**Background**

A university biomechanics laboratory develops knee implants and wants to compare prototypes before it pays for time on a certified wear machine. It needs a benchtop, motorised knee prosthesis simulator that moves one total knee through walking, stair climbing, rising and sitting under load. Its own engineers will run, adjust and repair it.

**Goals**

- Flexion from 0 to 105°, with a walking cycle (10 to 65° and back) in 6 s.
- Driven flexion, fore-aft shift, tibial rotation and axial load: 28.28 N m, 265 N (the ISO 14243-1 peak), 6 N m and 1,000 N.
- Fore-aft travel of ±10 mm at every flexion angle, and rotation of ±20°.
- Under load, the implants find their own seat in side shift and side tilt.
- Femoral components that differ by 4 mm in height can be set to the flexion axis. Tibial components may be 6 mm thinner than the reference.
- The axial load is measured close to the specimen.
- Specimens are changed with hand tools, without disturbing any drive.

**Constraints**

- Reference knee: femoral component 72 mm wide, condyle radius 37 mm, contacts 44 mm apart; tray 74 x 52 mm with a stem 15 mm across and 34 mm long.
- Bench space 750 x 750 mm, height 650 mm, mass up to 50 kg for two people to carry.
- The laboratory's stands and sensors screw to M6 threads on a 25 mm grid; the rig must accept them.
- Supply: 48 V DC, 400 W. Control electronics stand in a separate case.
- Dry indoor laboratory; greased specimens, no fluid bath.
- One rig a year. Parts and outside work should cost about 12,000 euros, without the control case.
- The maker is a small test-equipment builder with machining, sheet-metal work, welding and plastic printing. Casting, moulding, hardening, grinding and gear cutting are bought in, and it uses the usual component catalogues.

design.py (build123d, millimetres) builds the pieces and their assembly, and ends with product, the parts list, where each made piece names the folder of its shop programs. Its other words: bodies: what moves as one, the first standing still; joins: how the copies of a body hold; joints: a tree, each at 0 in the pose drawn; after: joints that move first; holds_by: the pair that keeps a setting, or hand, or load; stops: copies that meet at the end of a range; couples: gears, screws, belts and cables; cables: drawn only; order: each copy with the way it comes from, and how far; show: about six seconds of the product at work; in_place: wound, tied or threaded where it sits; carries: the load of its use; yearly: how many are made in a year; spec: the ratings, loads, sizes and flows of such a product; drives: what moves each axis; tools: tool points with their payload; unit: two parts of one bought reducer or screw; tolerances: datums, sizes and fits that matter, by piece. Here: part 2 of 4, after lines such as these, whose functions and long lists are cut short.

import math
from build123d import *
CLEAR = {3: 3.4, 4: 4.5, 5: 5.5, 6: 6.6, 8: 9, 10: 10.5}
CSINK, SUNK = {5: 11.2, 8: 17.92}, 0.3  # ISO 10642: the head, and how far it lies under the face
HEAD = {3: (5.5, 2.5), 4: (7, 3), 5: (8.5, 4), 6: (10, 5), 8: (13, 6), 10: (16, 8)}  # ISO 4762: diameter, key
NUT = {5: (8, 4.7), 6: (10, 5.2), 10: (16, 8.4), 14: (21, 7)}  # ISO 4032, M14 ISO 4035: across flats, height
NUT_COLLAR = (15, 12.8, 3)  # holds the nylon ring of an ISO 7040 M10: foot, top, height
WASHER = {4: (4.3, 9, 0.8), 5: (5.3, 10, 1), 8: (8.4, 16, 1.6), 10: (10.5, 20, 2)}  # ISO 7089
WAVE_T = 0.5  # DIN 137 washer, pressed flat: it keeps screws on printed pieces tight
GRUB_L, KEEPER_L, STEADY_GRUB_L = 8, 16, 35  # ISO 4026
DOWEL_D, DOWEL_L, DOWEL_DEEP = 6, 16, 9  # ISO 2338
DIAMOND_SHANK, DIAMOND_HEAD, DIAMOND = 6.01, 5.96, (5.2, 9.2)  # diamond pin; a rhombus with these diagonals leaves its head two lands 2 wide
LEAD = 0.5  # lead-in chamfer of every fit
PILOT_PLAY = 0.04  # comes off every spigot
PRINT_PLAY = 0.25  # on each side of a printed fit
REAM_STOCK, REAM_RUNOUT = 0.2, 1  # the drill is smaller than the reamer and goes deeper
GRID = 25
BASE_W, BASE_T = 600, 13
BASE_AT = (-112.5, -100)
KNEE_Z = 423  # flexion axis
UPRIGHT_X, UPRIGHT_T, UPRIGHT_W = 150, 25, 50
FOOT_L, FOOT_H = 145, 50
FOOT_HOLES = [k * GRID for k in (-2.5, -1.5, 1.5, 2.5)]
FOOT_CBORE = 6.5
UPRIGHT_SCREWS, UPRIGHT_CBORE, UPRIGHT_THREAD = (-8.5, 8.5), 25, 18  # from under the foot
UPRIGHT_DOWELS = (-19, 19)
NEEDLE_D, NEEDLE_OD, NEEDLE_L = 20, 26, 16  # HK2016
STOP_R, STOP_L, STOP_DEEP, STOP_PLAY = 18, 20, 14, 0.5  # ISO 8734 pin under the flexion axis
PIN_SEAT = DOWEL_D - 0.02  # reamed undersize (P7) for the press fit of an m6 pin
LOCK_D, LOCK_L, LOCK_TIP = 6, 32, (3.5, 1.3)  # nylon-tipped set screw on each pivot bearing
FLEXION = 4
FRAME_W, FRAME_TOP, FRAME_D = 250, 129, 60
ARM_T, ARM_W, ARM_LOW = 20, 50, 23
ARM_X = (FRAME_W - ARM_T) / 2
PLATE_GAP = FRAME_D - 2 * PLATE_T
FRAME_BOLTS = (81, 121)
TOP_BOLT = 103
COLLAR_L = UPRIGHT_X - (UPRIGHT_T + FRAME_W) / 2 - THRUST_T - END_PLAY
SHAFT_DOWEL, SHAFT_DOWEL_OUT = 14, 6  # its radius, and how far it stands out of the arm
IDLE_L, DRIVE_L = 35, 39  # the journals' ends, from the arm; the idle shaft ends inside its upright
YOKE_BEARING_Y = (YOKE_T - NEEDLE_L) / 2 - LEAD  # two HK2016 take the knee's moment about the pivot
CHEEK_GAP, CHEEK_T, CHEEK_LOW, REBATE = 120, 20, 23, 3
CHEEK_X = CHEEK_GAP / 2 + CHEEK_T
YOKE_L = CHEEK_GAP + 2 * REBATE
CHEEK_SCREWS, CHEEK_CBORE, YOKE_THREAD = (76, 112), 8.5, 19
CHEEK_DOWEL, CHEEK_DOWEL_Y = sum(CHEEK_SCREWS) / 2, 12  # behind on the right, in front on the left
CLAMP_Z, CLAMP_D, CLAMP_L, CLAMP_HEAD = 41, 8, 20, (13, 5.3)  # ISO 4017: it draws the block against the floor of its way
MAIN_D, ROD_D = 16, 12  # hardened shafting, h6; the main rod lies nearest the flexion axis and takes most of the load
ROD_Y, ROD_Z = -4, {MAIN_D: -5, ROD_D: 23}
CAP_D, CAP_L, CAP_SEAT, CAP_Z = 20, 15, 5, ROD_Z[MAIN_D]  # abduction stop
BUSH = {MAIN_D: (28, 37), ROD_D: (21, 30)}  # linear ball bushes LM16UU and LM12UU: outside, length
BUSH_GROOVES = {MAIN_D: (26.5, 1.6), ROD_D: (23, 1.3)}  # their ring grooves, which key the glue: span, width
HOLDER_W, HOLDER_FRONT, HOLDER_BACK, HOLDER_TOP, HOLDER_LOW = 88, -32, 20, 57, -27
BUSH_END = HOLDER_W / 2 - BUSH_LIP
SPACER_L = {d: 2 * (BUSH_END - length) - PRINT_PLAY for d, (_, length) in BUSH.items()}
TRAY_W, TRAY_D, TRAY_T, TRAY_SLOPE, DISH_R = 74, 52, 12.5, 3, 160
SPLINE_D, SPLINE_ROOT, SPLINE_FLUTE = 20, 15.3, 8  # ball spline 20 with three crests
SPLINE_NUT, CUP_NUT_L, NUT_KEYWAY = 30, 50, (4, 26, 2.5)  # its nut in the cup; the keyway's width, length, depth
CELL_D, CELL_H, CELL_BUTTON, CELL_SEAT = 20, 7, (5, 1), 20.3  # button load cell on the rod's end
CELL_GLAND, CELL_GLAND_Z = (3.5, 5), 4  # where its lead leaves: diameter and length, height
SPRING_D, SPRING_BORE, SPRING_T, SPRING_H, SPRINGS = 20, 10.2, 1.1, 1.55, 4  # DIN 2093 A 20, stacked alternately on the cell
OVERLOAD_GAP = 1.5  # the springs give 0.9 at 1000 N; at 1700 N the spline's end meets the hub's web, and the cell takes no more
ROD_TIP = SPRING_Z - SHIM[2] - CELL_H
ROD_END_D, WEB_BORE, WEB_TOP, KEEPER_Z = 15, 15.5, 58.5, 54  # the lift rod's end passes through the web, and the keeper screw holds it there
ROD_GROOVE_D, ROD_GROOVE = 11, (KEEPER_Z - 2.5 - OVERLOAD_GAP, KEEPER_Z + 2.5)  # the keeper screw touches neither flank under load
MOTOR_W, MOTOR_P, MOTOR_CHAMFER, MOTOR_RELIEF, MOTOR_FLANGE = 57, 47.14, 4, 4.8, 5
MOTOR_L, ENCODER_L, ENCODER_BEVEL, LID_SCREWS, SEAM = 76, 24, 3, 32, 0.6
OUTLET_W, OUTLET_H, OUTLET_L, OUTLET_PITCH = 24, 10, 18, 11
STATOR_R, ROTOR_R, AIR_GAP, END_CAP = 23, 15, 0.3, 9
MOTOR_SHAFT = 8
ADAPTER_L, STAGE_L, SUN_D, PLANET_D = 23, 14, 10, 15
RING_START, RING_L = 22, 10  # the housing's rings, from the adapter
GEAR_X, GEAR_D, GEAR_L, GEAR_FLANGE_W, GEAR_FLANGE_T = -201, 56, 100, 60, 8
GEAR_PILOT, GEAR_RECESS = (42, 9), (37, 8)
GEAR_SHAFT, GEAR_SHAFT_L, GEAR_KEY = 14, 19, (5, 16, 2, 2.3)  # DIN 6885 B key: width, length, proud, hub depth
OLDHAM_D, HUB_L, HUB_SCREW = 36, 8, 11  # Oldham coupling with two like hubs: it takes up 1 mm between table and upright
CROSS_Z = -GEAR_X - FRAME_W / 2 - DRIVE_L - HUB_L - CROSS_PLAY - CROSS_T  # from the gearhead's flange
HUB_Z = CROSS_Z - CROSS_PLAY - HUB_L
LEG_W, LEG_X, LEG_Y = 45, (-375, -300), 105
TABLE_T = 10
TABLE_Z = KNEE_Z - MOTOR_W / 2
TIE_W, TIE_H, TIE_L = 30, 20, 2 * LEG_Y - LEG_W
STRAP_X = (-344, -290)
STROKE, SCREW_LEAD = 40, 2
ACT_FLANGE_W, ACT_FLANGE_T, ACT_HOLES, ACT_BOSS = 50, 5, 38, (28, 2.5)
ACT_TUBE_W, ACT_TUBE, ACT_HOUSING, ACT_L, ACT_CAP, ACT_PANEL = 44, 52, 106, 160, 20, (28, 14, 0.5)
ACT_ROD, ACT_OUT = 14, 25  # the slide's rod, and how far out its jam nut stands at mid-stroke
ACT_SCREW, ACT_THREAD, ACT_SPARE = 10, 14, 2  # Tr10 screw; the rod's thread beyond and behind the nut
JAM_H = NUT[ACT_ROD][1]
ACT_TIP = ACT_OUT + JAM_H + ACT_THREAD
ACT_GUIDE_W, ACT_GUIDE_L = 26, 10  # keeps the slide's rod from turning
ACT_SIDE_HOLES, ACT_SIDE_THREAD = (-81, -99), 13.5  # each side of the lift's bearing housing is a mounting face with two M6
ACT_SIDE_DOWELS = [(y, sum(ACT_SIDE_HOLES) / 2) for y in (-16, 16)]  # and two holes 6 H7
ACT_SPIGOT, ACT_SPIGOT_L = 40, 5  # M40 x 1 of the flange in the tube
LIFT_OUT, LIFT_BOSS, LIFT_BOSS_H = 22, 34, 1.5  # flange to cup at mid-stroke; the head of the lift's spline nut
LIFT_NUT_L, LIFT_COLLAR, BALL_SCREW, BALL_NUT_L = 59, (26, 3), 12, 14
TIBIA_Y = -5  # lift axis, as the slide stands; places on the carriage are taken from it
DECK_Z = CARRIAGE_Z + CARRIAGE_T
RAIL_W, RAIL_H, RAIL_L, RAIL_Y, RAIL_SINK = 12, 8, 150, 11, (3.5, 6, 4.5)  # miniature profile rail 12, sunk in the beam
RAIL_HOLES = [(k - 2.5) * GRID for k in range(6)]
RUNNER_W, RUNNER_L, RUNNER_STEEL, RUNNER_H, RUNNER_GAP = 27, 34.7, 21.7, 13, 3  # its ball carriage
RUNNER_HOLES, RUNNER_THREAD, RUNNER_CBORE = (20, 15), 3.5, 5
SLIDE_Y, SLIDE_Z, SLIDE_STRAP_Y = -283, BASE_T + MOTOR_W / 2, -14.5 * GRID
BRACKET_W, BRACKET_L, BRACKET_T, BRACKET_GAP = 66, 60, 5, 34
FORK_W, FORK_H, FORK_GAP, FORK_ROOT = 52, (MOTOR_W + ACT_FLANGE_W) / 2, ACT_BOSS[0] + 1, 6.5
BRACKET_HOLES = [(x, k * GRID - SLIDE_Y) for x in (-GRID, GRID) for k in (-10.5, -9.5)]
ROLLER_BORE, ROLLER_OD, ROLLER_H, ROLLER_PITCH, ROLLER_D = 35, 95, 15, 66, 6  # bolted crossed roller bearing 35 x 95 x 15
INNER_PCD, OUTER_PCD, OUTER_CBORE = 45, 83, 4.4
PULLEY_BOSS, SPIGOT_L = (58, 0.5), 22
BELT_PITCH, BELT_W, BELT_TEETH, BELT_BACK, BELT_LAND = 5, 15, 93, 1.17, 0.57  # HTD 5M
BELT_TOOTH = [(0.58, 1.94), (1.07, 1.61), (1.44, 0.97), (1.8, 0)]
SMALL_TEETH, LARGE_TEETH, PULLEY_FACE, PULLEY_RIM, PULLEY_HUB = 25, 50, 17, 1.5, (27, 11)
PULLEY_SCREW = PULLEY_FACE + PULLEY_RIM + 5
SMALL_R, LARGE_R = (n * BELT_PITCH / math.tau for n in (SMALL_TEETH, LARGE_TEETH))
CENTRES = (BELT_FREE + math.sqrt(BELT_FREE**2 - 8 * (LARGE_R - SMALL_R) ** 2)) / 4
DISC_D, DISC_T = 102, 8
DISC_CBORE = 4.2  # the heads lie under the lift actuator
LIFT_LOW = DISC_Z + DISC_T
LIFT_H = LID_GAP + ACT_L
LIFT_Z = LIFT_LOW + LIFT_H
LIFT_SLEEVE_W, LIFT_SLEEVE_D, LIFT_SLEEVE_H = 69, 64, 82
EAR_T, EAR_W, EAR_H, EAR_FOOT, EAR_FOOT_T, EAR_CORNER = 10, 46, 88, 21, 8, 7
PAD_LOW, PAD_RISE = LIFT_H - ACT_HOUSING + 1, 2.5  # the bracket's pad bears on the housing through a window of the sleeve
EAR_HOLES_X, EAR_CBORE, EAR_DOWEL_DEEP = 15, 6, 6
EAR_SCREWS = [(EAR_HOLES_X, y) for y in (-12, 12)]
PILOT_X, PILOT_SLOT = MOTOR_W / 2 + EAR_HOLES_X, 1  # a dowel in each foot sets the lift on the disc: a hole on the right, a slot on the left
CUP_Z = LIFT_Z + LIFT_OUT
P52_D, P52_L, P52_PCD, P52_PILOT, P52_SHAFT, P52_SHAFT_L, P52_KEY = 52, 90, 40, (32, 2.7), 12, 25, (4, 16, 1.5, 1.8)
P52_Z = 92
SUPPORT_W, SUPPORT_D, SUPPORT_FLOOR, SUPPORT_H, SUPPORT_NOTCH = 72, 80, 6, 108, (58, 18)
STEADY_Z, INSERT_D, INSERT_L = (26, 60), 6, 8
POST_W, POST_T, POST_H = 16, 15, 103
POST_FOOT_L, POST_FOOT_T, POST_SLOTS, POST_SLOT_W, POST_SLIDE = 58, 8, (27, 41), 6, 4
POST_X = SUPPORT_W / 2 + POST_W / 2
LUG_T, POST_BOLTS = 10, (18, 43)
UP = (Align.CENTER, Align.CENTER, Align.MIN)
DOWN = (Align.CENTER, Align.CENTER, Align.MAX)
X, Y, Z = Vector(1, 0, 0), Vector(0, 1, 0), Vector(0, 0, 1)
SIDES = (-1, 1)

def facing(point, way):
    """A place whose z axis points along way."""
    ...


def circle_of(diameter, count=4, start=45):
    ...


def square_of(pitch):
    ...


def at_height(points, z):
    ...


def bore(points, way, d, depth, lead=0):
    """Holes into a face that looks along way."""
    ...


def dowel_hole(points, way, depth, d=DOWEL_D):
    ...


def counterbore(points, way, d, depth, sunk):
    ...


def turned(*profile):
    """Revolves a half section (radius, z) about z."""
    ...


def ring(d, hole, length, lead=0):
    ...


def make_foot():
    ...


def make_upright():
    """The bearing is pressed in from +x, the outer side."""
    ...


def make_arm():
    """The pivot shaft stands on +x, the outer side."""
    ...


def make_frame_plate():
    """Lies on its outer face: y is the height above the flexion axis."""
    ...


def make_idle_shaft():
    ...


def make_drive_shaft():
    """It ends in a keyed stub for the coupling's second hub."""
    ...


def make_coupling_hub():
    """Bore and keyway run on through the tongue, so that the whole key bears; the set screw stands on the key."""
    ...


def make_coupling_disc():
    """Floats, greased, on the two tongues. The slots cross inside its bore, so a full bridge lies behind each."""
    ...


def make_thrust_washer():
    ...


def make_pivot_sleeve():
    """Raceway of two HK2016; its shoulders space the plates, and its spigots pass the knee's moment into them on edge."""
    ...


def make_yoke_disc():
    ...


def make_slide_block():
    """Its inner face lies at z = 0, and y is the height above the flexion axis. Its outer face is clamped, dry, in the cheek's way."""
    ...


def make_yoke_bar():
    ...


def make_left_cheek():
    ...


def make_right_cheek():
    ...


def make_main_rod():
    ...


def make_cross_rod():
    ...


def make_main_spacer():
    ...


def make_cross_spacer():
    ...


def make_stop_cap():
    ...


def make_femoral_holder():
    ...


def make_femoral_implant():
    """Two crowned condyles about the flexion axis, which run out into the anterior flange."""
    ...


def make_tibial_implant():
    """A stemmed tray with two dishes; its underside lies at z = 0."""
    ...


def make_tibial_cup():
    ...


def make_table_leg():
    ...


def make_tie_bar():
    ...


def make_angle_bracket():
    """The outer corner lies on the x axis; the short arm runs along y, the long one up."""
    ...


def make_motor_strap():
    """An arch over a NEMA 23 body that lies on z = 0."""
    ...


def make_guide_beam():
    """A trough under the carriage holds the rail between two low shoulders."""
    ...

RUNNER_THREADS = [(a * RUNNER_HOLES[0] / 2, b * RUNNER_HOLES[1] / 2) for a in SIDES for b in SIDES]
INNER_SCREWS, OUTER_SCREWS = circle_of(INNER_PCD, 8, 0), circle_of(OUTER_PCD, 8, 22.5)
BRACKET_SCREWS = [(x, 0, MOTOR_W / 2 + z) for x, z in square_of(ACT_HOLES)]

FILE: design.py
def make_slide_bracket():
    """The actuator's flange lies against its fork at y = 0; the coupling runs between the feet."""
    with BuildPart() as bracket:
        with BuildSketch():
            Rectangle(BRACKET_W, BRACKET_L, align=(Align.CENTER, Align.MIN))
            with Locations((0, 2 * BRACKET_T)):
                RectangleRounded(BRACKET_GAP, 2 * BRACKET_L, 7, align=(Align.CENTER, Align.MIN), mode=Mode.SUBTRACT)
        extrude(amount=BRACKET_T)
        with BuildSketch(Plane.XZ) as fork:
            Rectangle(FORK_W, FORK_H, align=(Align.CENTER, Align.MIN))
            Rectangle(BRACKET_W, BRACKET_T, align=(Align.CENTER, Align.MIN))
            fillet([v for v in fork.vertices() if abs(v.X) == FORK_W / 2 and v.Y == BRACKET_T], FORK_ROOT)
            with Locations((0, MOTOR_W)):
                SlotCenterToCenter(MOTOR_W, FORK_GAP, rotation=90, mode=Mode.SUBTRACT)
        extrude(amount=-BRACKET_T)
        bore(at_height(BRACKET_HOLES, BRACKET_T), Z, CLEAR[6], BRACKET_T)
        bore(BRACKET_SCREWS, -Y, CLEAR[4], BRACKET_T)
    return bracket.part


# ======== Turntable and lift
DISC_THREADS = [(s * (MOTOR_W / 2 + x), y) for s in SIDES for x, y in EAR_SCREWS]


def pilot_slot():
    """Clocks the lift, whatever the width of its housing."""
    with BuildSketch() as slot:
        with Locations((-PILOT_X, 0)):
            SlotCenterToCenter(PILOT_SLOT, DOWEL_D + PILOT_PLAY)
    return slot.sketch


def make_turntable_disc():
    """Its spigot centres the large pulley and enters the bearing's inner ring."""
    r, spigot = DISC_D / 2, (ROLLER_BORE - PILOT_PLAY) / 2
    with BuildPart() as disc:
        turned((0, -SPIGOT_L), (spigot - LEAD, -SPIGOT_L), (spigot, LEAD - SPIGOT_L), (spigot, 0), (r - LEAD, 0), (r, LEAD), (r, DISC_T - LEAD), (r - LEAD, DISC_T), (0, DISC_T))
        counterbore(at_height(INNER_SCREWS, DISC_T), Z, 4, DISC_T, DISC_CBORE)
        bore(at_height(DISC_THREADS, DISC_T), Z, 5, DISC_T)
        bore([(PILOT_X, 0, DISC_T)], Z, DOWEL_D, DISC_T, LEAD)
        extrude(pilot_slot(), DISC_T, mode=Mode.SUBTRACT)
    return disc.part


def make_lift_sleeve():
    """Slips over the actuator, and the brackets' pads hold it by its windows; its top lies at z = 0."""
    disc = ACT_TUBE - LIFT_H
    with BuildPart() as room:
        with BuildSketch(Plane.YZ.offset(MOTOR_W / 2)):
            with Locations((0, disc + EAR_H / 2)):
                RectangleRounded(EAR_W + 2 * PRINT_PLAY, EAR_H + 2 * PRINT_PLAY, EAR_CORNER + PRINT_PLAY)
        extrude(amount=EAR_T)
        with Locations((MOTOR_W / 2, 0, disc + PAD_LOW - PRINT_PLAY)):
            Box(2 * (PAD_RISE - PRINT_PLAY), LIFT_SLEEVE_D, EAR_H, align=DOWN, mode=Mode.SUBTRACT)
    with BuildPart() as sleeve:
        with BuildSketch():
            RectangleRounded(LIFT_SLEEVE_W, LIFT_SLEEVE_D, 2)
            RectangleRounded(MOTOR_W + 2 * PRINT_PLAY, MOTOR_W + 2 * PRINT_PLAY, 1, mode=Mode.SUBTRACT)
        extrude(amount=-LIFT_SLEEVE_H)
        chamfer(sleeve.edges().group_by(Axis.Z)[0], LEAD)
        with PolarLocations(0, 2):
            add(room.part, mode=Mode.SUBTRACT)
    return sleeve.part


def make_lift_bracket():
    """Stands on the disc, with its pad on the actuator's bearing housing at x = 0; a dowel and a diamond pin there take thrust and moment."""
    with BuildPart() as bracket:
        with BuildSketch(Plane.XZ):
            Polygon((PAD_RISE, 0), (EAR_FOOT, 0), (EAR_FOOT, EAR_FOOT_T), (EAR_T, EAR_FOOT_T), (EAR_T, EAR_H), (0, EAR_H), (0, PAD_LOW), (PAD_RISE, PAD_LOW), align=None)
        extrude(amount=EAR_W / 2, both=True)
        chamfer(bracket.edges().filter_by(Axis.Z).group_by(Axis.X)[-1], EAR_CORNER)
        fillet(bracket.edges().filter_by(Axis.X).group_by(Axis.Z)[-1], EAR_CORNER)
        counterbore([(EAR_T, 0, LIFT_H + z) for z in ACT_SIDE_HOLES], X, 6, EAR_T, EAR_CBORE)
        dowel_hole([(0, y, LIFT_H + z) for y, z in ACT_SIDE_DOWELS], -X, EAR_DOWEL_DEEP, PIN_SEAT)
        bore(at_height(EAR_SCREWS, EAR_FOOT_T), Z, CLEAR[5], EAR_FOOT_T)
        bore([(EAR_HOLES_X, 0, 0)], -Z, PIN_SEAT, EAR_FOOT_T, LEAD)
    return bracket.part


# ======== Rotation drive
P52_SCREWS = circle_of(P52_PCD)
LUG_TOP = DECK_Z + POST_H - P52_Z


def make_rotation_sleeve():
    """The gearhead's face stands on its floor at z = 0."""
    with BuildPart() as sleeve:
        with BuildSketch(Plane.XY.offset(-SUPPORT_FLOOR)):
            RectangleRounded(SUPPORT_W, SUPPORT_D, 4)
        extrude(amount=SUPPORT_FLOOR + SUPPORT_H)
        with Locations((0, (POST_T + LUG_T) / 2, -SUPPORT_FLOOR)):
            Box(SUPPORT_W + 2 * POST_W, LUG_T, SUPPORT_FLOOR + LUG_TOP, align=UP)
        bore([(0, 0, SUPPORT_H)], Z, P52_D + 2 * PRINT_PLAY, SUPPORT_H)
        with Locations((0, 0, SUPPORT_H)):
            Box(MOTOR_W + 2 * PRINT_PLAY, MOTOR_W + 2 * PRINT_PLAY, SUPPORT_H - P52_L + ADAPTER_L + 1, align=DOWN, mode=Mode.SUBTRACT)
            Box(SUPPORT_W, *SUPPORT_NOTCH, align=DOWN, mode=Mode.SUBTRACT)
        bore([(0, 0, 0)], Z, P52_PILOT[0] + PRINT_PLAY, SUPPORT_FLOOR)
        bore(at_height(P52_SCREWS, 0), Z, CLEAR[5], SUPPORT_FLOOR)
        bore([(s * POST_X, POST_T / 2, z) for s in SIDES for z in POST_BOLTS], -Y, CLEAR[5], LUG_T)
        steadies = [(0, -SUPPORT_D / 2, z) for z in STEADY_Z]
        bore(steadies, -Y, CLEAR[5], SUPPORT_D / 2)
        bore(steadies, -Y, INSERT_D, INSERT_L + 1)
    return sleeve.part


POST_STEP = P52_Z - SUPPORT_FLOOR - DECK_Z


def make_motor_post():
    """The sleeve's lug sits on its step; the slots in its foot tension the belt."""
    front, back, heel, toe = -POST_T / 2, POST_T / 2, POST_T / 2 + LUG_T, POST_FOOT_L - POST_T / 2
    with BuildPart() as post:
        with BuildSketch(Plane.YZ):
            Polygon((front, 0), (toe, 0), (toe, POST_FOOT_T), (heel, POST_FOOT_T), (heel, POST_STEP), (back, POST_STEP), (back, POST_H), (front, POST_H), align=None)
        extrude(amount=POST_W / 2, both=True)
        with BuildSketch():
            with Locations(*[(0, y) for y in POST_SLOTS]):
                SlotCenterToCenter(POST_SLIDE, POST_SLOT_W, rotation=90)
        extrude(amount=POST_FOOT_T, mode=Mode.SUBTRACT)
        bore([(0, back, P52_Z - DECK_Z + z) for z in POST_BOLTS], Y, CLEAR[5], POST_T)
    return post.part


# ======== Bought: base, motors and actuators
def make_breadboard():
    count = BASE_W // GRID
    holes = [place * Wire.make_circle(3) for place in GridLocations(GRID, GRID, count, count)]
    return Solid.extrude(Face(Wire.make_rect(BASE_W, BASE_W), holes), BASE_T * Z)


def nema_body(top, length, relieved=False):
    """A length of NEMA 23 body; relieved corners make room for the flange screws."""
    with BuildSketch(Plane.XY.offset(top)) as outline:
        Rectangle(MOTOR_W, MOTOR_W)
        chamfer(outline.vertices(), MOTOR_CHAMFER)
        if relieved:
            with PolarLocations(MOTOR_P / math.sqrt(2) + 5, 4, 45):
                SlotCenterToCenter(10, 2 * MOTOR_RELIEF, mode=Mode.SUBTRACT)
    extrude(outline.sketch, -length)


def stator_slots(top, length):
    """The room of rotor and windings: eight poles between two end chambers."""
    bore([(0, 0, top), (0, 0, top - length + 4)], Z, 2 * STATOR_R, 4)
    with BuildSketch(Plane.XY.offset(top)) as slots:
        Circle(STATOR_R)
        with PolarLocations(STATOR_R - 4, 8):
            Rectangle(10, 5, mode=Mode.SUBTRACT)
        Circle(ROTOR_R + AIR_GAP)
    extrude(slots.sketch, -length, mode=Mode.SUBTRACT)


def windings(top, length):
    with BuildPart() as coils:
        with BuildSketch(Plane.XY.offset(top - 0.5)):
            Circle(STATOR_R)
            Circle(ROTOR_R + 2, mode=Mode.SUBTRACT)
        extrude(amount=1 - length)
        with BuildSketch(Plane.XY.offset(top - 4)):
            with PolarLocations(STATOR_R - 4, 8):
                Rectangle(10, 5)
        extrude(amount=8 - length, mode=Mode.SUBTRACT)
    return coils.part


def outlet_points(z):
    """Where the motor lead and the encoder lead leave."""
    return [(s * OUTLET_PITCH / 2, -MOTOR_W / 2 - OUTLET_H, z) for s in SIDES]


def lid_screws(points):
    """Pan heads in their pockets, on a face that looks down."""
    bore(points, -Z, 6, 2)
    with Locations(*[Vector(p) + 2 * Z for p in points]):
        Cylinder(2.5, 1.8, align=DOWN)
    bore([Vector(p) + 0.2 * Z for p in points], -Z, 2, 1)


def lead_outlet(z):
    y = -MOTOR_W / 2 - OUTLET_H / 2 + 1
    with Locations((0, y, z)):
        Box(OUTLET_W, OUTLET_H - 2, OUTLET_L)
    with Locations(*[facing(p, -Y) for p in outlet_points(z)]):
        Cylinder(4.5, 3, align=DOWN)
    lid_screws([(s * (OUTLET_W / 2 - 4), y, z - OUTLET_L / 2) for s in SIDES])


def rear_cover(z, pitch):
    """The encoder's lid, with a screw in each corner."""
    bore([(0, 0, z)], -Z, 22, SEAM)
    lid_screws(at_height(square_of(pitch), z))


def seams(*heights):
    """The joints between end caps, stator and encoder."""
    with BuildSketch(*[Plane.XY.offset(z) for z in heights]) as joints:
        Rectangle(MOTOR_W + 2, MOTOR_W + 2)
        RectangleRounded(MOTOR_W - 2 * SEAM, MOTOR_W - 2 * SEAM, 2 * MOTOR_CHAMFER, mode=Mode.SUBTRACT)
    extrude(joints.sketch, SEAM, mode=Mode.SUBTRACT)


def flange_screws(z):
    with Locations(*at_height(square_of(MOTOR_P), z)):
        Cylinder(HEAD[5][0] / 2, 5, align=DOWN)
    with BuildSketch(Plane.XY.offset(z - 5)) as sockets:
        with Locations(*square_of(MOTOR_P)):
            RegularPolygon(HEAD[5][1] / 2, 6, major_radius=False)
    extrude(sockets.sketch, 3, mode=Mode.SUBTRACT)


STATOR = (-END_CAP, MOTOR_L - 2 * END_CAP)
OUTLET_Z = -MOTOR_L - 2


def make_motor_case():
    """NEMA 23 stepper: the flange's face lies at z = 0, the encoder under the rear cap."""
    with BuildPart() as case:
        nema_body(-MOTOR_L, ENCODER_L)
        chamfer(case.edges().group_by(Axis.Z)[0], ENCODER_BEVEL)
        nema_body(0, MOTOR_FLANGE)
        nema_body(-MOTOR_FLANGE, MOTOR_L - MOTOR_FLANGE, True)
        seams(-2 * END_CAP, END_CAP - MOTOR_L, -MOTOR_L)
        flange_screws(-MOTOR_FLANGE)
        lead_outlet(OUTLET_Z)
        rear_cover(-MOTOR_L - ENCODER_L, LID_SCREWS)
        stator_slots(*STATOR)
        bore([(0, 0, 0)], Z, MOTOR_SHAFT + 0.06, MOTOR_L)
        bore([(0, 0, -MOTOR_L)], Z, 38, ENCODER_L - 4)
    return case.part


def make_motor_windings():
    return windings(*STATOR)


def make_motor_rotor():
    """Shaft, magnet rotor, encoder disc and the sun of the first stage."""
    r, top, low = MOTOR_SHAFT / 2, STATOR[0] - 0.1, STATOR[0] - STATOR[1] + 0.1
    disc, sun = -MOTOR_L - 8, ADAPTER_L + STAGE_L / 2 + 2
    with BuildPart() as rotor:
        turned((0, disc - 2), (14, disc - 2), (14, disc), (r, disc), (r, low), (7, low), (7, low + 4), (ROTOR_R, low + 4), (ROTOR_R, top - 4), (7, top - 4), (7, top),
               (r, top), (r, ADAPTER_L), (SUN_D / 2, ADAPTER_L), (SUN_D / 2, sun), (0, sun))
    return rotor.part


RING_D = SUN_D + 2 * PLANET_D + 1


def gearhead(d, length, stages, pilot):
    """A planetary housing: the output face lies at z = 0, the motor's adapter at the far end."""
    Cylinder(d / 2, length - ADAPTER_L, align=DOWN)
    nema_body(ADAPTER_L - length, ADAPTER_L)
    Cylinder(pilot[0] / 2, pilot[1], align=UP)
    for k in range(stages + 1):  # a seam on each side of every ring
        with Locations((0, 0, ADAPTER_L - length + RING_START + k * RING_L)):
            Torus(d / 2, 0.6, mode=Mode.SUBTRACT)
    bore([(0, 0, -length)], -Z, 24, ADAPTER_L)
    bore([(0, 0, ADAPTER_L - length)], -Z, RING_D, stages * STAGE_L + 0.6)


def gear_train(length, stages, shaft, out, key, outline=SlotOverall):
    """Planets and carriers of all stages, the suns of all but the first and the keyed output shaft."""
    start = ADAPTER_L - length + 0.5
    with BuildPart() as train:
        for k in range(stages):
            z = start + k * STAGE_L
            with Locations(*at_height(circle_of(SUN_D + PLANET_D + 0.4, 3, 30 * k), z)):
                Cylinder(PLANET_D / 2, STAGE_L - 4, align=UP)
            with Locations((0, 0, z + STAGE_L - 4)):
                Cylinder(RING_D / 2 - 1.5, 4, align=UP)
            if k:
                with Locations((0, 0, z)):
                    Cylinder(SUN_D / 2, STAGE_L - 5, align=UP)
        with Locations((0, 0, out)):
            Cylinder(shaft / 2, out - start - stages * STAGE_L, align=DOWN)
        chamfer(train.edges().sort_by(Axis.Z)[-1], LEAD)
        with BuildSketch(Plane.YZ):
            with Locations((0, out - 1.5 - key[1] / 2)):
                outline(key[1], key[0], rotation=90)
        extrude(amount=shaft / 2 + key[2])
    return train.part


def make_flexion_gearhead():
    with BuildPart() as housing:
        with BuildSketch():
            RectangleRounded(GEAR_FLANGE_W, GEAR_FLANGE_W, 4)
        extrude(amount=-GEAR_FLANGE_T)
        gearhead(GEAR_D, GEAR_L, 3, GEAR_PILOT)
        bore(at_height(square_of(MOTOR_P), 0), Z, CLEAR[5], GEAR_FLANGE_T)
        bore([(0, 0, GEAR_PILOT[1])], Z, GEAR_SHAFT + 0.06, GEAR_L)
        bore([(0, 0, GEAR_PILOT[1])], Z, *GEAR_RECESS, LEAD)
    return housing.part


def make_flexion_gears():
    return gear_train(GEAR_L, 3, GEAR_SHAFT, GEAR_SHAFT_L, GEAR_KEY, Rectangle)


def make_rotation_gearhead():
    with BuildPart() as housing:
        gearhead(P52_D, P52_L, 2, P52_PILOT)
        bore([(0, 0, P52_PILOT[1])], Z, P52_SHAFT + 0.06, P52_L)
        bore(at_height(P52_SCREWS, 0), Z, 5, 12)
    return housing.part


def make_rotation_gears():
    return gear_train(P52_L, 2, P52_SHAFT, P52_SHAFT_L, P52_KEY)


ACT_STATOR = (-ACT_HOUSING - 4, 34)
ACT_STOP, ACT_ROOM = -ACT_FLANGE_T - ACT_SPIGOT_L, STROKE + ACT_GUIDE_L
ACT_NUT = ACT_STOP - ACT_ROOM - 9
ACT_OUTLET_Z = -ACT_L + 12


def actuator_shell():
    """Guide tube, thrust bearing housing, stepper and encoder cap of a captive actuator; the flange's face is z = 0."""
    with BuildSketch(Plane.XY.offset(-ACT_FLANGE_T)) as tube:
        RectangleRounded(ACT_TUBE_W, ACT_TUBE_W, 3)
    extrude(tube.sketch, ACT_FLANGE_T - ACT_TUBE)
    nema_body(-ACT_TUBE, ACT_HOUSING - ACT_TUBE)
    nema_body(-ACT_HOUSING, ACT_L - ACT_HOUSING - ACT_CAP, True)
    nema_body(ACT_CAP - ACT_L, ACT_CAP)
    seams(-ACT_HOUSING - END_CAP, ACT_CAP - ACT_L)
    with Locations((MOTOR_W / 2, 0, ACT_CAP / 2 - ACT_L)):
        Box(2 * ACT_PANEL[2], *ACT_PANEL[:2], mode=Mode.SUBTRACT)
    flange_screws(-ACT_HOUSING)
    lead_outlet(ACT_OUTLET_Z)
    rear_cover(-ACT_L, MOTOR_P - 2)
    bore(at_height(square_of(ACT_HOLES), -ACT_FLANGE_T), Z, CLEAR[4], 3)  # room for the tips of the mounting screws
    bore([(0, 0, -ACT_FLANGE_T)], Z, ACT_SPIGOT, ACT_SPIGOT_L + 2)
    stator_slots(*ACT_STATOR)


def actuator_flange():
    with BuildSketch() as plate:
        RectangleRounded(ACT_FLANGE_W, ACT_FLANGE_W, 2)
    extrude(plate.sketch, -ACT_FLANGE_T)
    Cylinder(ACT_SPIGOT / 2, -ACT_STOP, align=DOWN)
    bore(at_height(square_of(ACT_HOLES), 0), Z, 4, ACT_FLANGE_T)


def make_slide_case():
    with BuildPart() as case:
        actuator_shell()
        with Locations((0, 0, ACT_STOP)):
            Box(ACT_GUIDE_W + 0.1, ACT_GUIDE_W + 0.1, ACT_ROOM, align=DOWN, mode=Mode.SUBTRACT)
        bore([(0, 0, 0)], Z, ACT_SCREW + 1, ACT_HOUSING)
        bore([(0, 0, ACT_NUT + 0.1)], Z, 20.06, ACT_NUT + ACT_L - 5)
        bore([(0, 0, ACT_NUT - 9.9)], Z, 33, 12.2)  # thrust bearings of the rotor
    return case.part


def make_slide_flange():
    with BuildPart() as flange:
        actuator_flange()
        Cylinder(ACT_BOSS[0] / 2, ACT_BOSS[1], align=UP)
        bore([(0, 0, ACT_BOSS[1])], Z, ACT_ROD + 0.06, ACT_BOSS[1] - ACT_STOP)
    return flange.part


def make_actuator_windings():
    return windings(*ACT_STATOR)


def make_slide_rotor():
    """The hollow rotor with its bronze nut and thrust collar."""
    nut, top, low, end = ACT_SCREW / 2 + 0.03, ACT_STATOR[0] - 4, ACT_STATOR[0] - ACT_STATOR[1] + 4, 7 - ACT_L
    with BuildPart() as rotor:
        turned((nut, ACT_NUT), (10, ACT_NUT), (10, ACT_NUT - 10), (16, ACT_NUT - 10), (16, ACT_NUT - 22), (10, ACT_NUT - 22), (10, top), (ROTOR_R, top), (ROTOR_R, low),
               (10, low), (10, end), (6, end), (6, ACT_NUT - 20), (nut, ACT_NUT - 20))
    return rotor.part


def make_slide_rod():
    """Rod with an M14 x 1.5 end, square guide and Tr10 x 2 screw, at mid-stroke."""
    tail, guide, r = ACT_NUT - 20 - STROKE / 2, ACT_STOP - ACT_ROOM / 2, ACT_ROD / 2
    with BuildPart() as rod:
        turned((0, tail), (ACT_SCREW / 2, tail), (ACT_SCREW / 2, guide), (r, guide), (r, ACT_TIP - 1), (r - 1, ACT_TIP), (0, ACT_TIP))
        with Locations((0, 0, guide)):
            Box(ACT_GUIDE_W, ACT_GUIDE_W, ACT_GUIDE_L)
    return rod.part


LIFT_STOP = LIFT_BOSS_H - LIFT_NUT_L  # the rod's collar meets the spline nut here
LIFT_ROOM = STROKE + LIFT_COLLAR[1]
BALL_NUT = LIFT_STOP - LIFT_ROOM - 2.5


def make_lift_case():
    with BuildPart() as case:
        actuator_shell()
        bore([(0, 0, 0)], Z, SPLINE_NUT, -LIFT_STOP)
        bore([(0, 0, LIFT_STOP)], Z, LIFT_COLLAR[0] + 1, LIFT_ROOM)
        bore([(0, 0, 0)], Z, BALL_SCREW + 1, ACT_L - 2)
        bore([(0, 0, BALL_NUT)], Z, 20.06, BALL_NUT + ACT_L - 5)
        bore([(0, 0, BALL_NUT + 0.1)], Z, 33, 6.2)  # thrust bearings of the rotor
        for s in SIDES:
            bore([(s * MOTOR_W / 2, 0, z) for z in ACT_SIDE_HOLES], s * X, 6, ACT_SIDE_THREAD)
            bore([(s * MOTOR_W / 2, y, z) for y, z in ACT_SIDE_DOWELS], s * X, DOWEL_D, DOWEL_L - EAR_DOWEL_DEEP + REAM_RUNOUT, LEAD)
    return case.part


def make_lift_flange():
    with BuildPart() as flange:
        actuator_flange()
        bore([(0, 0, 0)], Z, SPLINE_NUT, -ACT_STOP)
    return flange.part


def spline_section(z, play=0):
    with BuildSketch(Plane.XY.offset(z)) as section:
        Circle(SPLINE_D / 2 + play)
        with PolarLocations(SPLINE_ROOT / 2 + SPLINE_FLUTE, 3, 90):
            Circle(SPLINE_FLUTE - play, mode=Mode.SUBTRACT)
    return section.sketch


def make_lift_spline_nut():
    """Guides the rod and takes its torque; the wiper's head and a retaining ring hold it in the flange. Its balls are left out."""
    with BuildPart() as nut:
        Cylinder(LIFT_BOSS / 2, LIFT_BOSS_H, align=UP)
        chamfer(nut.edges().sort_by(Axis.Z)[-1], LEAD)
        Cylinder(SPLINE_NUT / 2, -LIFT_STOP, align=DOWN)
        with Locations((0, 0, ACT_STOP)):
            Cylinder(LIFT_BOSS / 2, 1.5, align=DOWN)
        extrude(spline_section(LIFT_STOP, 0.02), LIFT_NUT_L, mode=Mode.SUBTRACT)
    return nut.part


def make_cup_spline_nut():
    """Its balls are left out."""
    width, length, depth = NUT_KEYWAY
    with BuildPart() as nut:
        Cylinder(SPLINE_NUT / 2, CUP_NUT_L, align=UP)
        chamfer(nut.edges().filter_by(GeomType.CIRCLE), LEAD)
        extrude(spline_section(0, 0.02), CUP_NUT_L, mode=Mode.SUBTRACT)
        with BuildSketch(Plane.YZ.offset(SPLINE_NUT / 2)):
            with Locations((0, CUP_NUT_L / 2)):
                SlotOverall(length, width, rotation=90)
        extrude(amount=-depth, mode=Mode.SUBTRACT)
    return nut.part


def make_lift_rotor():
    """The hollow rotor with its ball nut and thrust collar."""
    nut, top, low, end = BALL_SCREW / 2 + 0.03, ACT_STATOR[0] - 4, ACT_STATOR[0] - ACT_STATOR[1] + 4, 7 - ACT_L
    with BuildPart() as rotor:
        turned((nut, BALL_NUT), (16, BALL_NUT), (16, BALL_NUT - 6), (10, BALL_NUT - 6), (10, top), (ROTOR_R, top), (ROTOR_R, low),
               (10, low), (10, end), (nut + 0.5, end), (nut + 0.5, BALL_NUT - BALL_NUT_L), (nut, BALL_NUT - BALL_NUT_L))
    return rotor.part


def make_lift_rod():
    """Hardened spline shaft, stop collar and ball screw 12 x 2, at mid-stroke."""
    tail, collar, tip = BALL_NUT - BALL_NUT_L - STROKE / 2, LIFT_STOP - STROKE / 2, LIFT_OUT + ROD_TIP
    r, floor, (low, high) = ROD_END_D / 2, ROD_GROOVE_D / 2, (LIFT_OUT + z for z in ROD_GROOVE)
    with BuildPart() as rod:
        turned((0, tail), (BALL_SCREW / 2, tail), (BALL_SCREW / 2, collar), (r, collar), (r, low), (floor, low), (floor, high), (r, high), (r, tip - LEAD), (r - LEAD, tip), (0, tip))
        with Locations((0, 0, collar)):
            Cylinder(LIFT_COLLAR[0] / 2, LIFT_COLLAR[1], align=DOWN)
        extrude(spline_section(collar), LIFT_OUT + CUP_NUT_L - OVERLOAD_GAP - collar)
    return rod.part


def make_load_cell():
    """Its button stands on z = 0, so that nothing bridges the diaphragm."""
    (button, rise), r = CELL_BUTTON, CELL_D / 2
    with BuildPart() as cell:
        turned((0, 0), (button / 2, 0), (button / 2, rise), (r, rise), (r, CELL_H - 0.3), (r - 0.3, CELL_H), (0, CELL_H))
        with Locations(facing((0, 0, CELL_GLAND_Z), Y)):
            Cylinder(CELL_GLAND[0] / 2, r + CELL_GLAND[1], align=UP)
    return cell.part


def make_disc_spring():
    """Its outer edge stands on z = 0; each edge bears on a narrow land."""
    inner, outer, land = SPRING_BORE / 2, SPRING_D / 2, 0.3
    with BuildPart() as spring:
        turned((outer - land, 0), (outer, 0), (outer, SPRING_T), (inner + land, SPRING_H), (inner, SPRING_H), (inner, SPRING_H - SPRING_T))
    return spring.part


# ======== Bought: belt drive and bearings
def pulley_teeth(count, turn):
    """The toothed body of an HTD 5M pulley; a groove lies at the angle turn."""
    outside = count * BELT_PITCH / math.tau - BELT_LAND
    with BuildSketch() as groove:
        Polygon((0.3, 1.65), (-2.16, 1.55), (-2.16, -1.55), (0.3, -1.65), align=None)
        fillet(groove.vertices().sort_by(Axis.X)[:2], 1.48)
    with BuildSketch() as wheel:
        Circle(outside)
        with PolarLocations(outside, count, turn):
            add(groove.sketch, mode=Mode.SUBTRACT)
    extrude(wheel.sketch, PULLEY_FACE)


def make_small_pulley():
    with BuildPart() as pulley:
        pulley_teeth(SMALL_TEETH, -90)
        with Locations((0, 0, -PULLEY_RIM), (0, 0, PULLEY_FACE)):
            Cylinder(SMALL_R + 3, PULLEY_RIM, align=UP)
        top = PULLEY_FACE + PULLEY_RIM + PULLEY_HUB[1]
        with Locations((0, 0, top)):
            Cylinder(PULLEY_HUB[0] / 2, PULLEY_HUB[1], align=DOWN)
            Box(P52_SHAFT / 2 + P52_KEY[3], P52_KEY[0], top + PULLEY_RIM, align=(Align.MIN, Align.CENTER, Align.MAX), mode=Mode.SUBTRACT)
        bore([(0, 0, top)], Z, P52_SHAFT, top + PULLEY_RIM, LEAD)
        bore([(0, -PULLEY_HUB[0] / 2, PULLEY_SCREW)], -Y, 5, PULLEY_HUB[0] / 2)
    return pulley.part


def make_large_pulley():
    with BuildPart() as pulley:
        pulley_teeth(LARGE_TEETH, 90 + 180 / LARGE_TEETH)
        Cylinder(PULLEY_BOSS[0] / 2, PULLEY_BOSS[1], align=DOWN)
        bore([(0, 0, PULLEY_FACE)], Z, ROLLER_BORE, 2 * PULLEY_FACE, LEAD)
        bore(at_height(INNER_SCREWS, PULLEY_FACE), Z, CLEAR[4], 2 * PULLEY_FACE)
    return pulley.part


def make_belt():
    """Round the large pulley at the origin and the small one on -y; a tooth lies at the front."""
    lean = math.asin((LARGE_R - SMALL_R) / CENTRES)
    wrap, run, half = SMALL_R * (math.pi / 2 - lean), CENTRES * math.cos(lean), BELT_TEETH * BELT_PITCH / 2

    def spot(s, h):  # s along the pitch line from the front, h outside it
        side, s = math.copysign(1, s), abs(s)
        if s > half:
            side, s = -side, 2 * half - s
        if s > wrap + run:
            t = (half - s) / LARGE_R
            return side * (LARGE_R + h) * math.sin(t), (LARGE_R + h) * math.cos(t)
        t, on = min(s, wrap) / SMALL_R, max(s - wrap, 0)
        return side * ((SMALL_R + h) * math.sin(t) + on * math.cos(t)), -CENTRES - (SMALL_R + h) * math.cos(t) + on * math.sin(t)

    tooth = [(-u, h) for u, h in BELT_TOOTH[::-1]] + BELT_TOOTH
    with BuildPart() as belt:
        with BuildSketch():
            with BuildLine():
                small = ThreePointArc(*[spot(s, BELT_BACK) for s in (-wrap, 0, wrap)])
                large = ThreePointArc(*[spot(s, BELT_BACK) for s in (-wrap - run, half, wrap + run)])
                Line(small @ 0, large @ 0)
                Line(small @ 1, large @ 1)
            make_face()
            Polygon(*[spot(k * BELT_PITCH + u, -BELT_LAND - h) for k in range(BELT_TEETH) for u, h in tooth], align=None, mode=Mode.SUBTRACT)
        extrude(amount=BELT_W)
    return belt.part


def make_needle_cup():
    with BuildPart() as cup:
        Cylinder(NEEDLE_OD / 2, NEEDLE_L)
        fillet(cup.edges().filter_by(GeomType.CIRCLE), 0.8)
        Cylinder(NEEDLE_OD / 2 - 1, NEEDLE_L - 2, mode=Mode.SUBTRACT)
        Cylinder(NEEDLE_D / 2 + 0.4, NEEDLE_L, mode=Mode.SUBTRACT)
    return cup.part

def make_needles():
    middle = NEEDLE_D / 2 + 1
    with BuildPart() as needles:
        Cylinder(middle + 0.5, NEEDLE_L - 2.2)
        Cylinder(middle - 0.4, NEEDLE_L, mode=Mode.SUBTRACT)
        with PolarLocations(middle, 26):
            Cylinder(0.99, NEEDLE_L - 3.4)
    return needles.part


def roller_track(side):
    """The V between the two rings, from below upward; side is +1 for the outer ring."""
    p, h, middle = ROLLER_PITCH / 2 + side * 0.25, ROLLER_D * math.sqrt(0.5), ROLLER_H / 2
    return [(p, 0), (p, middle - h), (p + h, middle), (p, middle + h), (p, ROLLER_H)]


def make_outer_ring():
    with BuildPart() as outer:
        turned(*roller_track(1), (ROLLER_OD / 2, ROLLER_H), (ROLLER_OD / 2, 0))
        chamfer(outer.edges().filter_by(GeomType.CIRCLE).group_by(SortBy.RADIUS)[-1], LEAD)
        counterbore(at_height(OUTER_SCREWS, ROLLER_H), Z, 4, ROLLER_H, OUTER_CBORE)
    return outer.part


def make_inner_ring():
    """The rollers are a ridge on it."""
    with BuildPart() as inner:
        turned(*roller_track(-1), (ROLLER_BORE / 2, ROLLER_H), (ROLLER_BORE / 2, 0))
        chamfer(inner.edges().filter_by(GeomType.CIRCLE).group_by(SortBy.RADIUS)[0], LEAD)
        bore(at_height(INNER_SCREWS, ROLLER_H), Z, 4, ROLLER_H)
    return inner.part


def rail_section(play=0):
    w, waist = RAIL_W / 2 + play, RAIL_W / 2 - 1 + play
    half = [(w, 0), (w, 3.6), (waist, 4.6), (waist, 5.4), (w, 6.4), (w, RAIL_H - 0.4 + play), (w - 0.4, RAIL_H + play)]
    with BuildSketch(Plane.XZ) as section:
        Polygon(*half, *[(-x, z) for x, z in half[::-1]], align=None)
    return section.sketch


def make_guide_rail():
    hole, head, sunk = RAIL_SINK
    with BuildPart() as rail:
        extrude(rail_section(), RAIL_L / 2, both=True)
        bore([(0, y, RAIL_H) for y in RAIL_HOLES], Z, hole, RAIL_H)
        bore([(0, y, RAIL_H) for y in RAIL_HOLES], Z, head, sunk)
    return rail.part


def make_guide_block():
    """Steel block between two end caps; z = 0 is the rail's underside."""
    with BuildPart() as block:
        with Locations((0, 0, RUNNER_GAP)):
            Box(RUNNER_W, RUNNER_STEEL, RUNNER_H - RUNNER_GAP, align=UP)
            Box(RUNNER_W - 0.8, RUNNER_L, RUNNER_H - RUNNER_GAP - 0.5, align=UP)
        extrude(rail_section(0.05), RUNNER_L, both=True, mode=Mode.SUBTRACT)
        bore(at_height(RUNNER_THREADS, RUNNER_H), Z, 3, RUNNER_THREAD)
    return block.part


def make_ball_bush(d):
    """Its balls are left out."""
    (outside, length), (span, width) = BUSH[d], BUSH_GROOVES[d]
    with BuildPart() as bush:
        add(ring(outside, d + PILOT_PLAY, length, LEAD))
        with Locations(*[(0, 0, (length - width + s * (span - width)) / 2) for s in SIDES]):
            add(ring(outside + 1, outside - 1, width), mode=Mode.SUBTRACT)
    return bush.part


# ======== Bought: fasteners and plugs
def hex_socket(top, key, depth):
    with BuildSketch(Plane.XY.offset(top)) as socket:
        RegularPolygon(key / 2, 6, major_radius=False)
    extrude(socket.sketch, -depth, mode=Mode.SUBTRACT)


def shank(d, length):
    tip = min(0.12 * d, 0.6)
    return [(0, -length), (d / 2 - tip, -length), (d / 2, tip - length)]


def make_cap_screw(d, length):
    r = HEAD[d][0] / 2
    with BuildPart() as screw:
        turned(*shank(d, length), (d / 2, 0), (r, 0), (r, 0.9 * d), (r - 0.08 * d, d), (0, d))
        hex_socket(d, HEAD[d][1], 0.55 * d)
    return screw.part


def make_countersunk_screw(d, length):
    with BuildPart() as screw:
        turned(*shank(d, length), (d / 2, (d - CSINK[d]) / 2), (CSINK[d] / 2, 0), (0, 0))
        hex_socket(0, HEAD[d][1] - 1, 0.44 * d)
    return screw.part


def make_set_screw(d, length):
    with BuildPart() as screw:
        turned(*shank(d, length), (d / 2, 0), (0, 0))
        hex_socket(0, d / 2, min(0.39 * length, d))
    return screw.part


def make_nut(d):
    flats, h = NUT[d]
    with BuildPart() as nut:
        turned((d / 2, 0), (flats / 2, 0), (0.6 * flats, 0.08 * flats), (0.6 * flats, h - 0.08 * flats), (flats / 2, h), (d / 2, h))
        with BuildSketch():
            RegularPolygon(flats / 2, 6, major_radius=False)
        extrude(amount=h, mode=Mode.INTERSECT)
    return nut.part


def make_top_nut():
    foot, top, height = NUT_COLLAR
    with BuildPart() as nut:
        add(make_nut(10))
        with Locations((0, 0, NUT[10][1])):
            Cone(foot / 2, top / 2, height, align=UP)
        Hole(5)
    return nut.part


def make_clamp_screw():
    flats, h = CLAMP_HEAD
    with BuildPart() as screw:
        turned(*shank(CLAMP_D, CLAMP_L), (CLAMP_D / 2, 0), (flats / 2, 0), (0.6 * flats, 0.08 * flats), (0.6 * flats, h - 0.08 * flats), (flats / 2, h), (0, h))
        with BuildSketch():
            RegularPolygon(flats / 2, 6, major_radius=False)
        extrude(amount=CLAMP_L, both=True, mode=Mode.INTERSECT)
    return screw.part


def make_lock_screw():
    with BuildPart() as screw:
        add(make_set_screw(LOCK_D, LOCK_L))
        with Locations((0, 0, -LOCK_L)):
            Cylinder(LOCK_TIP[0] / 2, LOCK_TIP[1], align=DOWN)
    return screw.part


def make_key():
    """It lies on z = 0, along x."""
    width, length, _, _ = GEAR_KEY
    with BuildPart() as key:
        Box(length, width, width, align=UP)
        chamfer(key.edges(), 0.3)
    return key.part


def make_washer(d):
    hole, outside, thick = WASHER[d]
    return ring(outside, hole, thick)


def make_wave_washer(d):
    hole, outside, _ = WASHER[d]
    return ring(outside, hole, WAVE_T)


def make_dowel(length):
    with BuildPart() as pin:
        Cylinder(DOWEL_D / 2, length, align=UP)
        chamfer(pin.edges().filter_by(GeomType.CIRCLE), 0.6)
    return pin.part


def make_diamond_pin():
    """Round where it is pressed in. Its lands lie on x, so that it forgives the distance to its fellow dowel along y."""
    (across, along), r, head = DIAMOND, DIAMOND_SHANK / 2, DIAMOND_HEAD / 2
    with BuildPart() as pin:
        turned((0, 0), (r - LEAD, 0), (r, LEAD), (r, EAR_DOWEL_DEEP), (head, EAR_DOWEL_DEEP), (head, DOWEL_L - LEAD), (head - LEAD, DOWEL_L), (0, DOWEL_L))
        with BuildSketch(Plane.XY.offset(EAR_DOWEL_DEEP)):
            Circle(DOWEL_D)
            Polygon((along / 2, 0), (0, across / 2), (-along / 2, 0), (0, -across / 2), align=None, mode=Mode.SUBTRACT)
        extrude(amount=DOWEL_L, mode=Mode.SUBTRACT)
    return pin.part


def make_insert():
    with BuildPart() as insert:
        Cylinder(INSERT_D / 2, INSERT_L, align=DOWN)
        bore([(0, 0, 0)], Z, 5, INSERT_L)
    return insert.part


def make_hammer_nut():
    """For slot 10: its shoulders bear on z = 0, the slot runs along x."""
    with BuildPart() as nut:
        with BuildSketch(Plane.YZ):
            Polygon((-9.75, 0), (-9.75, -3.5), (-7.25, -6), (7.25, -6), (9.75, -3.5), (9.75, 0), (4.9, 0), (4.9, 2.5), (-4.9, 2.5), (-4.9, 0), align=None)
        extrude(amount=4.9, both=True)
        bore([(0, 0, 2.5)], Z, 6, 8.5)
    return nut.part


PLUG_L, PLUG_H, PLUG_PITCH, PLUG_WEB = 26, 11, 4.2, 0.7
CELL_PLUG_W, CELL_PLUG_PITCH = 10, 3  # a smaller series, so that no encoder goes into the bridge rail's socket


def make_plug(width, ways, pitch=PLUG_PITCH):
    """A keyed plug that lies on z = 0: the lead enters at x = 0, the mouth looks along +x."""
    with BuildPart() as plug:
        Box(PLUG_L, width, PLUG_H, align=(Align.MIN, Align.CENTER, Align.MIN))
        with Locations((PLUG_L - 8, 0, PLUG_H)):
            Box(10, 4, 2, align=UP)
        with Locations(Plane.YZ.offset(PLUG_L) * Pos(0, PLUG_H / 2)):
            with GridLocations(pitch, pitch, ways // 2, 2):
                Box(pitch - PLUG_WEB, pitch - PLUG_WEB, 8, align=DOWN, mode=Mode.SUBTRACT)
    return plug.part


# ======== Places
FRAME = Location((0, 0, KNEE_Z), (-FLEXION, 0, 0))
CARRIAGE = Pos(0, TIBIA_Y, 0)
ROTATION_AXIS = Pos(0, TIBIA_Y - CENTRES, 0)
FLEXION_GEARHEAD = Location((GEAR_X, 0, KNEE_Z), (0, 90, 0))
FLEXION_MOTOR = FLEXION_GEARHEAD * Location((0, 0, -GEAR_L), (0, 0, -90))
ROTATION_GEARHEAD = ROTATION_AXIS * Location((0, 0, P52_Z), (180, 0, 0))
ROTATION_MOTOR = ROTATION_GEARHEAD * Location((0, 0, -P52_L), (0, 0, 180))
SLIDE_ACTUATOR = Location((0, SLIDE_Y, SLIDE_Z), (-90, 0, 0))
LIFT_ACTUATOR = CARRIAGE * Location((0, 0, LIFT_Z), (0, 0, 180))
CUP = CARRIAGE * Pos(0, 0, CUP_Z)
COUPLING = SLIDE_ACTUATOR * Location((0, 0, ACT_OUT + JAM_H), (0, 0, -90))
DRIVE_SHAFT, IDLE_SHAFT = (FRAME * Location(Plane((s * FRAME_W / 2, 0, 0), -Z, s * X)) for s in SIDES)
FLEXION_OUTPUT = FLEXION_GEARHEAD * Rot(0, 0, 180 - FLEXION)
HUBS = [FLEXION_OUTPUT * Pos(0, 0, HUB_Z), DRIVE_SHAFT * Location((0, 0, DRIVE_L), (0, 0, 90))]
RODS = {d: FRAME * facing((0, ROD_Y, z), X) for d, z in ROD_Z.items()}
NEEDLE_PLACES = [facing((s * UPRIGHT_X, 0, KNEE_Z), X) for s in SIDES] + [FRAME * facing((0, s * YOKE_BEARING_Y, TOP_BOLT), Y) for s in SIDES]
LOW_ANGLES = [Location((x, s * TIE_L / 2, BASE_T + TIE_H), (0, 0, 90 + 90 * s)) for s in SIDES for x in LEG_X]
TOP_ANGLES = [Location((x, s * TIE_L / 2, TABLE_Z - TABLE_T), (0, 0, 90 + 90 * s)) * Rot(0, 180, 0) for s in SIDES for x in LEG_X]
STRAPS = [Location((x, 0, TABLE_Z), (0, 0, 90)) for x in STRAP_X] + [Pos(0, SLIDE_STRAP_Y, BASE_T)]
EARS = [CARRIAGE * Rot(0, 0, turn) * Pos(MOTOR_W / 2, 0, LIFT_LOW) for turn in (180, 0)]
EAR_PINS = [Location(Plane((EAR_DOWEL_DEEP, y, LIFT_H + z), Z, -X)) for y, z in ACT_SIDE_DOWELS]
# Where the plugs lie on the base (x, y, heading): flexion, slide, rotation, lift, load cell
MOTOR_PLUGS = [(-330, 183, 0), (85, -357, 8), (90, -118, -45), (72, 160, 15)]
SIGNAL_PLUGS = [(-325, 158, 0), (113, -337, 12), (112, -178, -32), (66, 181, 10)]
CELL_PLUG = (112, 150, 10)
SPARE_CUP = Location((-196, -155, BASE_T), (0, 0, 62))
SPARE_HOLDER = Location((-311, -193, BASE_T - HOLDER_LOW), (0, 0, 25))
TRAY_LEAN = 57.1  # on its back edge and the tip of its stem
SPARE_TRAY = Location((-151, -248, BASE_T + TRAY_D / 2 * math.sin(math.radians(TRAY_LEAN))), (0, 0, -36)) * Rot(TRAY_LEAN, 0, 0) * Rot(0, 0, 180)

if __name__ == "__main__":
    lengths = {3: (6, 10), 4: (5, 10, 16, 20, 30), 5: (12, 16, 45), 6: (12, 16, 20, 35, 55, 75), 8: (25, 40), 10: (80,)}
    cap = {(d, length): make_cap_screw(d, length) for d in lengths for length in lengths[d]}
    wave = {d: make_wave_washer(d) for d in (4, 5)}
    washer = {d: make_washer(d) for d in (5, 8, 10)}
    bush = {d: make_ball_bush(d) for d in BUSH}
    nut = {d: make_nut(d) for d in NUT}
    foot, upright, arm, frame_plate, dowel, stop_pin = make_foot(), make_upright(), make_arm(), make_frame_plate(), make_dowel(DOWEL_L), make_dowel(STOP_L)
    slide_block, thrust_washer, yoke_disc, hub, stop_cap = make_slide_block(), make_thrust_washer(), make_yoke_disc(), make_coupling_hub(), make_stop_cap()
    needle_cup, needles, spring, holder, tibia, cup = make_needle_cup(), make_needles(), make_disc_spring(), make_femoral_holder(), make_tibial_implant(), make_tibial_cup()
    leg, tie_bar, angle, strap, hammer_nut = make_table_leg(), make_tie_bar(), make_angle_bracket(), make_motor_strap(), make_hammer_nut()
    beam, rail, runner, lift_bracket, insert = make_guide_beam(), make_guide_rail(), make_guide_block(), make_lift_bracket(), make_insert()
    motor_case, motor_windings, motor_rotor, coils, post = make_motor_case(), make_motor_windings(), make_motor_rotor(), make_actuator_windings(), make_motor_post()
    motor_plug, signal_plug, clamp_screw, lock_screw, diamond_pin = make_plug(22, 8), make_plug(14, 6), make_clamp_screw(), make_lock_screw(), make_diamond_pin()
    steady_screw, grub = make_set_screw(5, STEADY_GRUB_L), {d: make_set_screw(d, GRUB_L) for d in (4, 5)}
    sunk = {5: make_countersunk_screw(5, 16), 8: make_countersunk_screw(8, 25)}
    outside, under_nut, steady_end = FRAME_D / 2, FRAME_D / 2 + WASHER[10][2], P52_D / 2 + STEADY_GRUB_L
    key_top = GEAR_SHAFT / 2 + GEAR_KEY[2]

    assembly = Compound(children=[
        Pos(*BASE_AT, 0) * make_breadboard(),  # Breadboard-1
        *[Pos(s * UPRIGHT_X, 0, BASE_T) * foot for s in SIDES],  # Foot
        *[Location((s * UPRIGHT_X, 0, BASE_T + FOOT_H), (0, 0, 90 - 90 * s)) * upright for s in SIDES],  # Upright
        *[Pos(s * UPRIGHT_X, y, BASE_T + FOOT_H - DOWEL_L / 2) * dowel for s in SIDES for y in UPRIGHT_DOWELS],  # Foot dowel
        *[facing((s * UPRIGHT_X, y, BASE_T + UPRIGHT_CBORE), -Z) * cap[8, 40] for s in SIDES for y in UPRIGHT_SCREWS],  # Upright screw
        *[Pos(s * UPRIGHT_X, y, BASE_T + FOOT_H - FOOT_CBORE) * cap[6, 55] for s in SIDES for y in FOOT_HOLES],  # Foot screw
        *[facing((s * (UPRIGHT_X - UPRIGHT_T / 2 + STOP_DEEP), 0, KNEE_Z - STOP_R), -s * X) * stop_pin for s in SIDES],  # Stop pin
        *[place * needle_cup for place in NEEDLE_PLACES],  # Needle bearing cup
        *[place * needles for place in NEEDLE_PLACES],  # Needle bearing rollers
        *[facing((s * UPRIGHT_X, -NEEDLE_OD / 2 - LOCK_TIP[1] - LOCK_L, KNEE_Z), -Y) * lock_screw for s in SIDES],  # Bearing set screw

        *[FRAME * Location((s * ARM_X, 0, 0), (0, 0, 90 - 90 * s)) * arm for s in SIDES],  # Arm
        *[FRAME * Rot(0, 0, 90 - 90 * s) * Location((0, outside, 0), (90, 0, 0)) * frame_plate for s in SIDES],  # Frame plate
        *[FRAME * facing((s * ARM_X, outside, z), Y) * cap[6, 75] for s in SIDES for z in FRAME_BOLTS],  # Frame bolt
        *[FRAME * facing((s * ARM_X, -outside, z), -Y) * nut[6] for s in SIDES for z in FRAME_BOLTS],  # Frame nut
        FRAME * facing((0, under_nut, TOP_BOLT), Y) * cap[10, 80],  # Top bolt-1
        *[FRAME * facing((0, s * outside, TOP_BOLT), s * Y) * washer[10] for s in SIDES],  # Top washer
        FRAME * facing((0, -under_nut, TOP_BOLT), -Y) * make_top_nut(),  # Top nut-1
        FRAME * facing((0, 0, TOP_BOLT), Y) * make_pivot_sleeve(),  # Pivot sleeve-1
        *[FRAME * facing((0, s * PLATE_GAP / 2, TOP_BOLT), -s * Y) * yoke_disc for s in SIDES],  # Yoke disc
        DRIVE_SHAFT * make_drive_shaft(),  # Drive shaft-1
        IDLE_SHAFT * make_idle_shaft(),  # Idle shaft-1
        *[FRAME * facing((s * (FRAME_W / 2 + SHAFT_DOWEL_OUT), 0, SHAFT_DOWEL), -s * X) * dowel for s in SIDES],  # Shaft dowel
        *[FRAME * facing((s * (FRAME_W / 2 - ARM_T + SUNK), 0, 0), -s * X) * sunk[8] for s in SIDES],  # Shaft screw
        *[FRAME * facing((s * (FRAME_W / 2 + COLLAR_L), 0, 0), s * X) * thrust_washer for s in SIDES],  # Thrust washer
        FLEXION_OUTPUT * Pos(0, 0, CROSS_Z) * make_coupling_disc(),  # Coupling disc-1
        *[place * hub for place in HUBS],  # Coupling hub
        DRIVE_SHAFT * Location(Plane((0, key_top - GEAR_KEY[0], DRIVE_L + GEAR_KEY[1] / 2), Z, Y)) * make_key(),  # Drive key-1
        *[place * facing((key_top + GRUB_L, 0, HUB_SCREW), X) * grub[5] for place in HUBS],  # Drive set screw

        FRAME * make_yoke_bar(),  # Yoke bar-1
        FRAME * Pos(-CHEEK_GAP / 2, 0, 0) * make_left_cheek(),  # Left cheek-1
        FRAME * Pos(CHEEK_GAP / 2, 0, 0) * make_right_cheek(),  # Right cheek-1
        *[FRAME * facing((s * (YOKE_L - DOWEL_L) / 2, s * CHEEK_DOWEL_Y, CHEEK_DOWEL), s * X) * dowel for s in SIDES],  # Cheek dowel
        *[FRAME * facing((s * (CHEEK_X - CHEEK_CBORE), 0, z), s * X) * cap[8, 25] for s in SIDES for z in CHEEK_SCREWS],  # Cheek screw
        *[FRAME * facing((s * CHEEK_X, ROD_Y, CAP_Z), s * X) * stop_cap for s in SIDES],  # Stop cap
        *[FRAME * facing((s * (CHEEK_X + CAP_SEAT), ROD_Y, CAP_Z), s * X) * cap[5, 12] for s in SIDES],  # Stop cap screw
        *[FRAME * facing((s * CHEEK_X, ROD_Y, CLAMP_Z), s * X) * washer[CLAMP_D] for s in SIDES],  # Clamp washer
        *[FRAME * facing((s * (CHEEK_X + WASHER[CLAMP_D][2]), ROD_Y, CLAMP_Z), s * X) * clamp_screw for s in SIDES],  # Clamp screw
        *[FRAME * Location(Plane((s * CHEEK_GAP / 2, ROD_Y, 0), s * Y, s * X)) * slide_block for s in SIDES],  # Slide block
        RODS[MAIN_D] * make_main_rod(),  # Main rod-1
        RODS[ROD_D] * make_cross_rod(),  # Cross rod-1
        FRAME * holder,  # Femoral holder-1
        *[RODS[MAIN_D] * facing((0, 0, s * BUSH_END), -s * Z) * bush[MAIN_D] for s in SIDES],  # Main bush
        *[RODS[ROD_D] * facing((0, 0, s * BUSH_END), -s * Z) * bush[ROD_D] for s in SIDES],  # Holder bush
        RODS[MAIN_D] * Pos(0, 0, -SPACER_L[MAIN_D] / 2) * make_main_spacer(),  # Main spacer-1
        RODS[ROD_D] * Pos(0, 0, -SPACER_L[ROD_D] / 2) * make_cross_spacer(),  # Cross spacer-1
        FRAME * make_femoral_implant(),  # Femoral implant-1

        *[Pos(x, s * LEG_Y, BASE_T) * leg for s in SIDES for x in LEG_X],  # Table leg
        *[Pos(x, 0, BASE_T) * tie_bar for x in LEG_X],  # Tie bar
        *[place * angle for place in LOW_ANGLES + TOP_ANGLES],  # Angle bracket
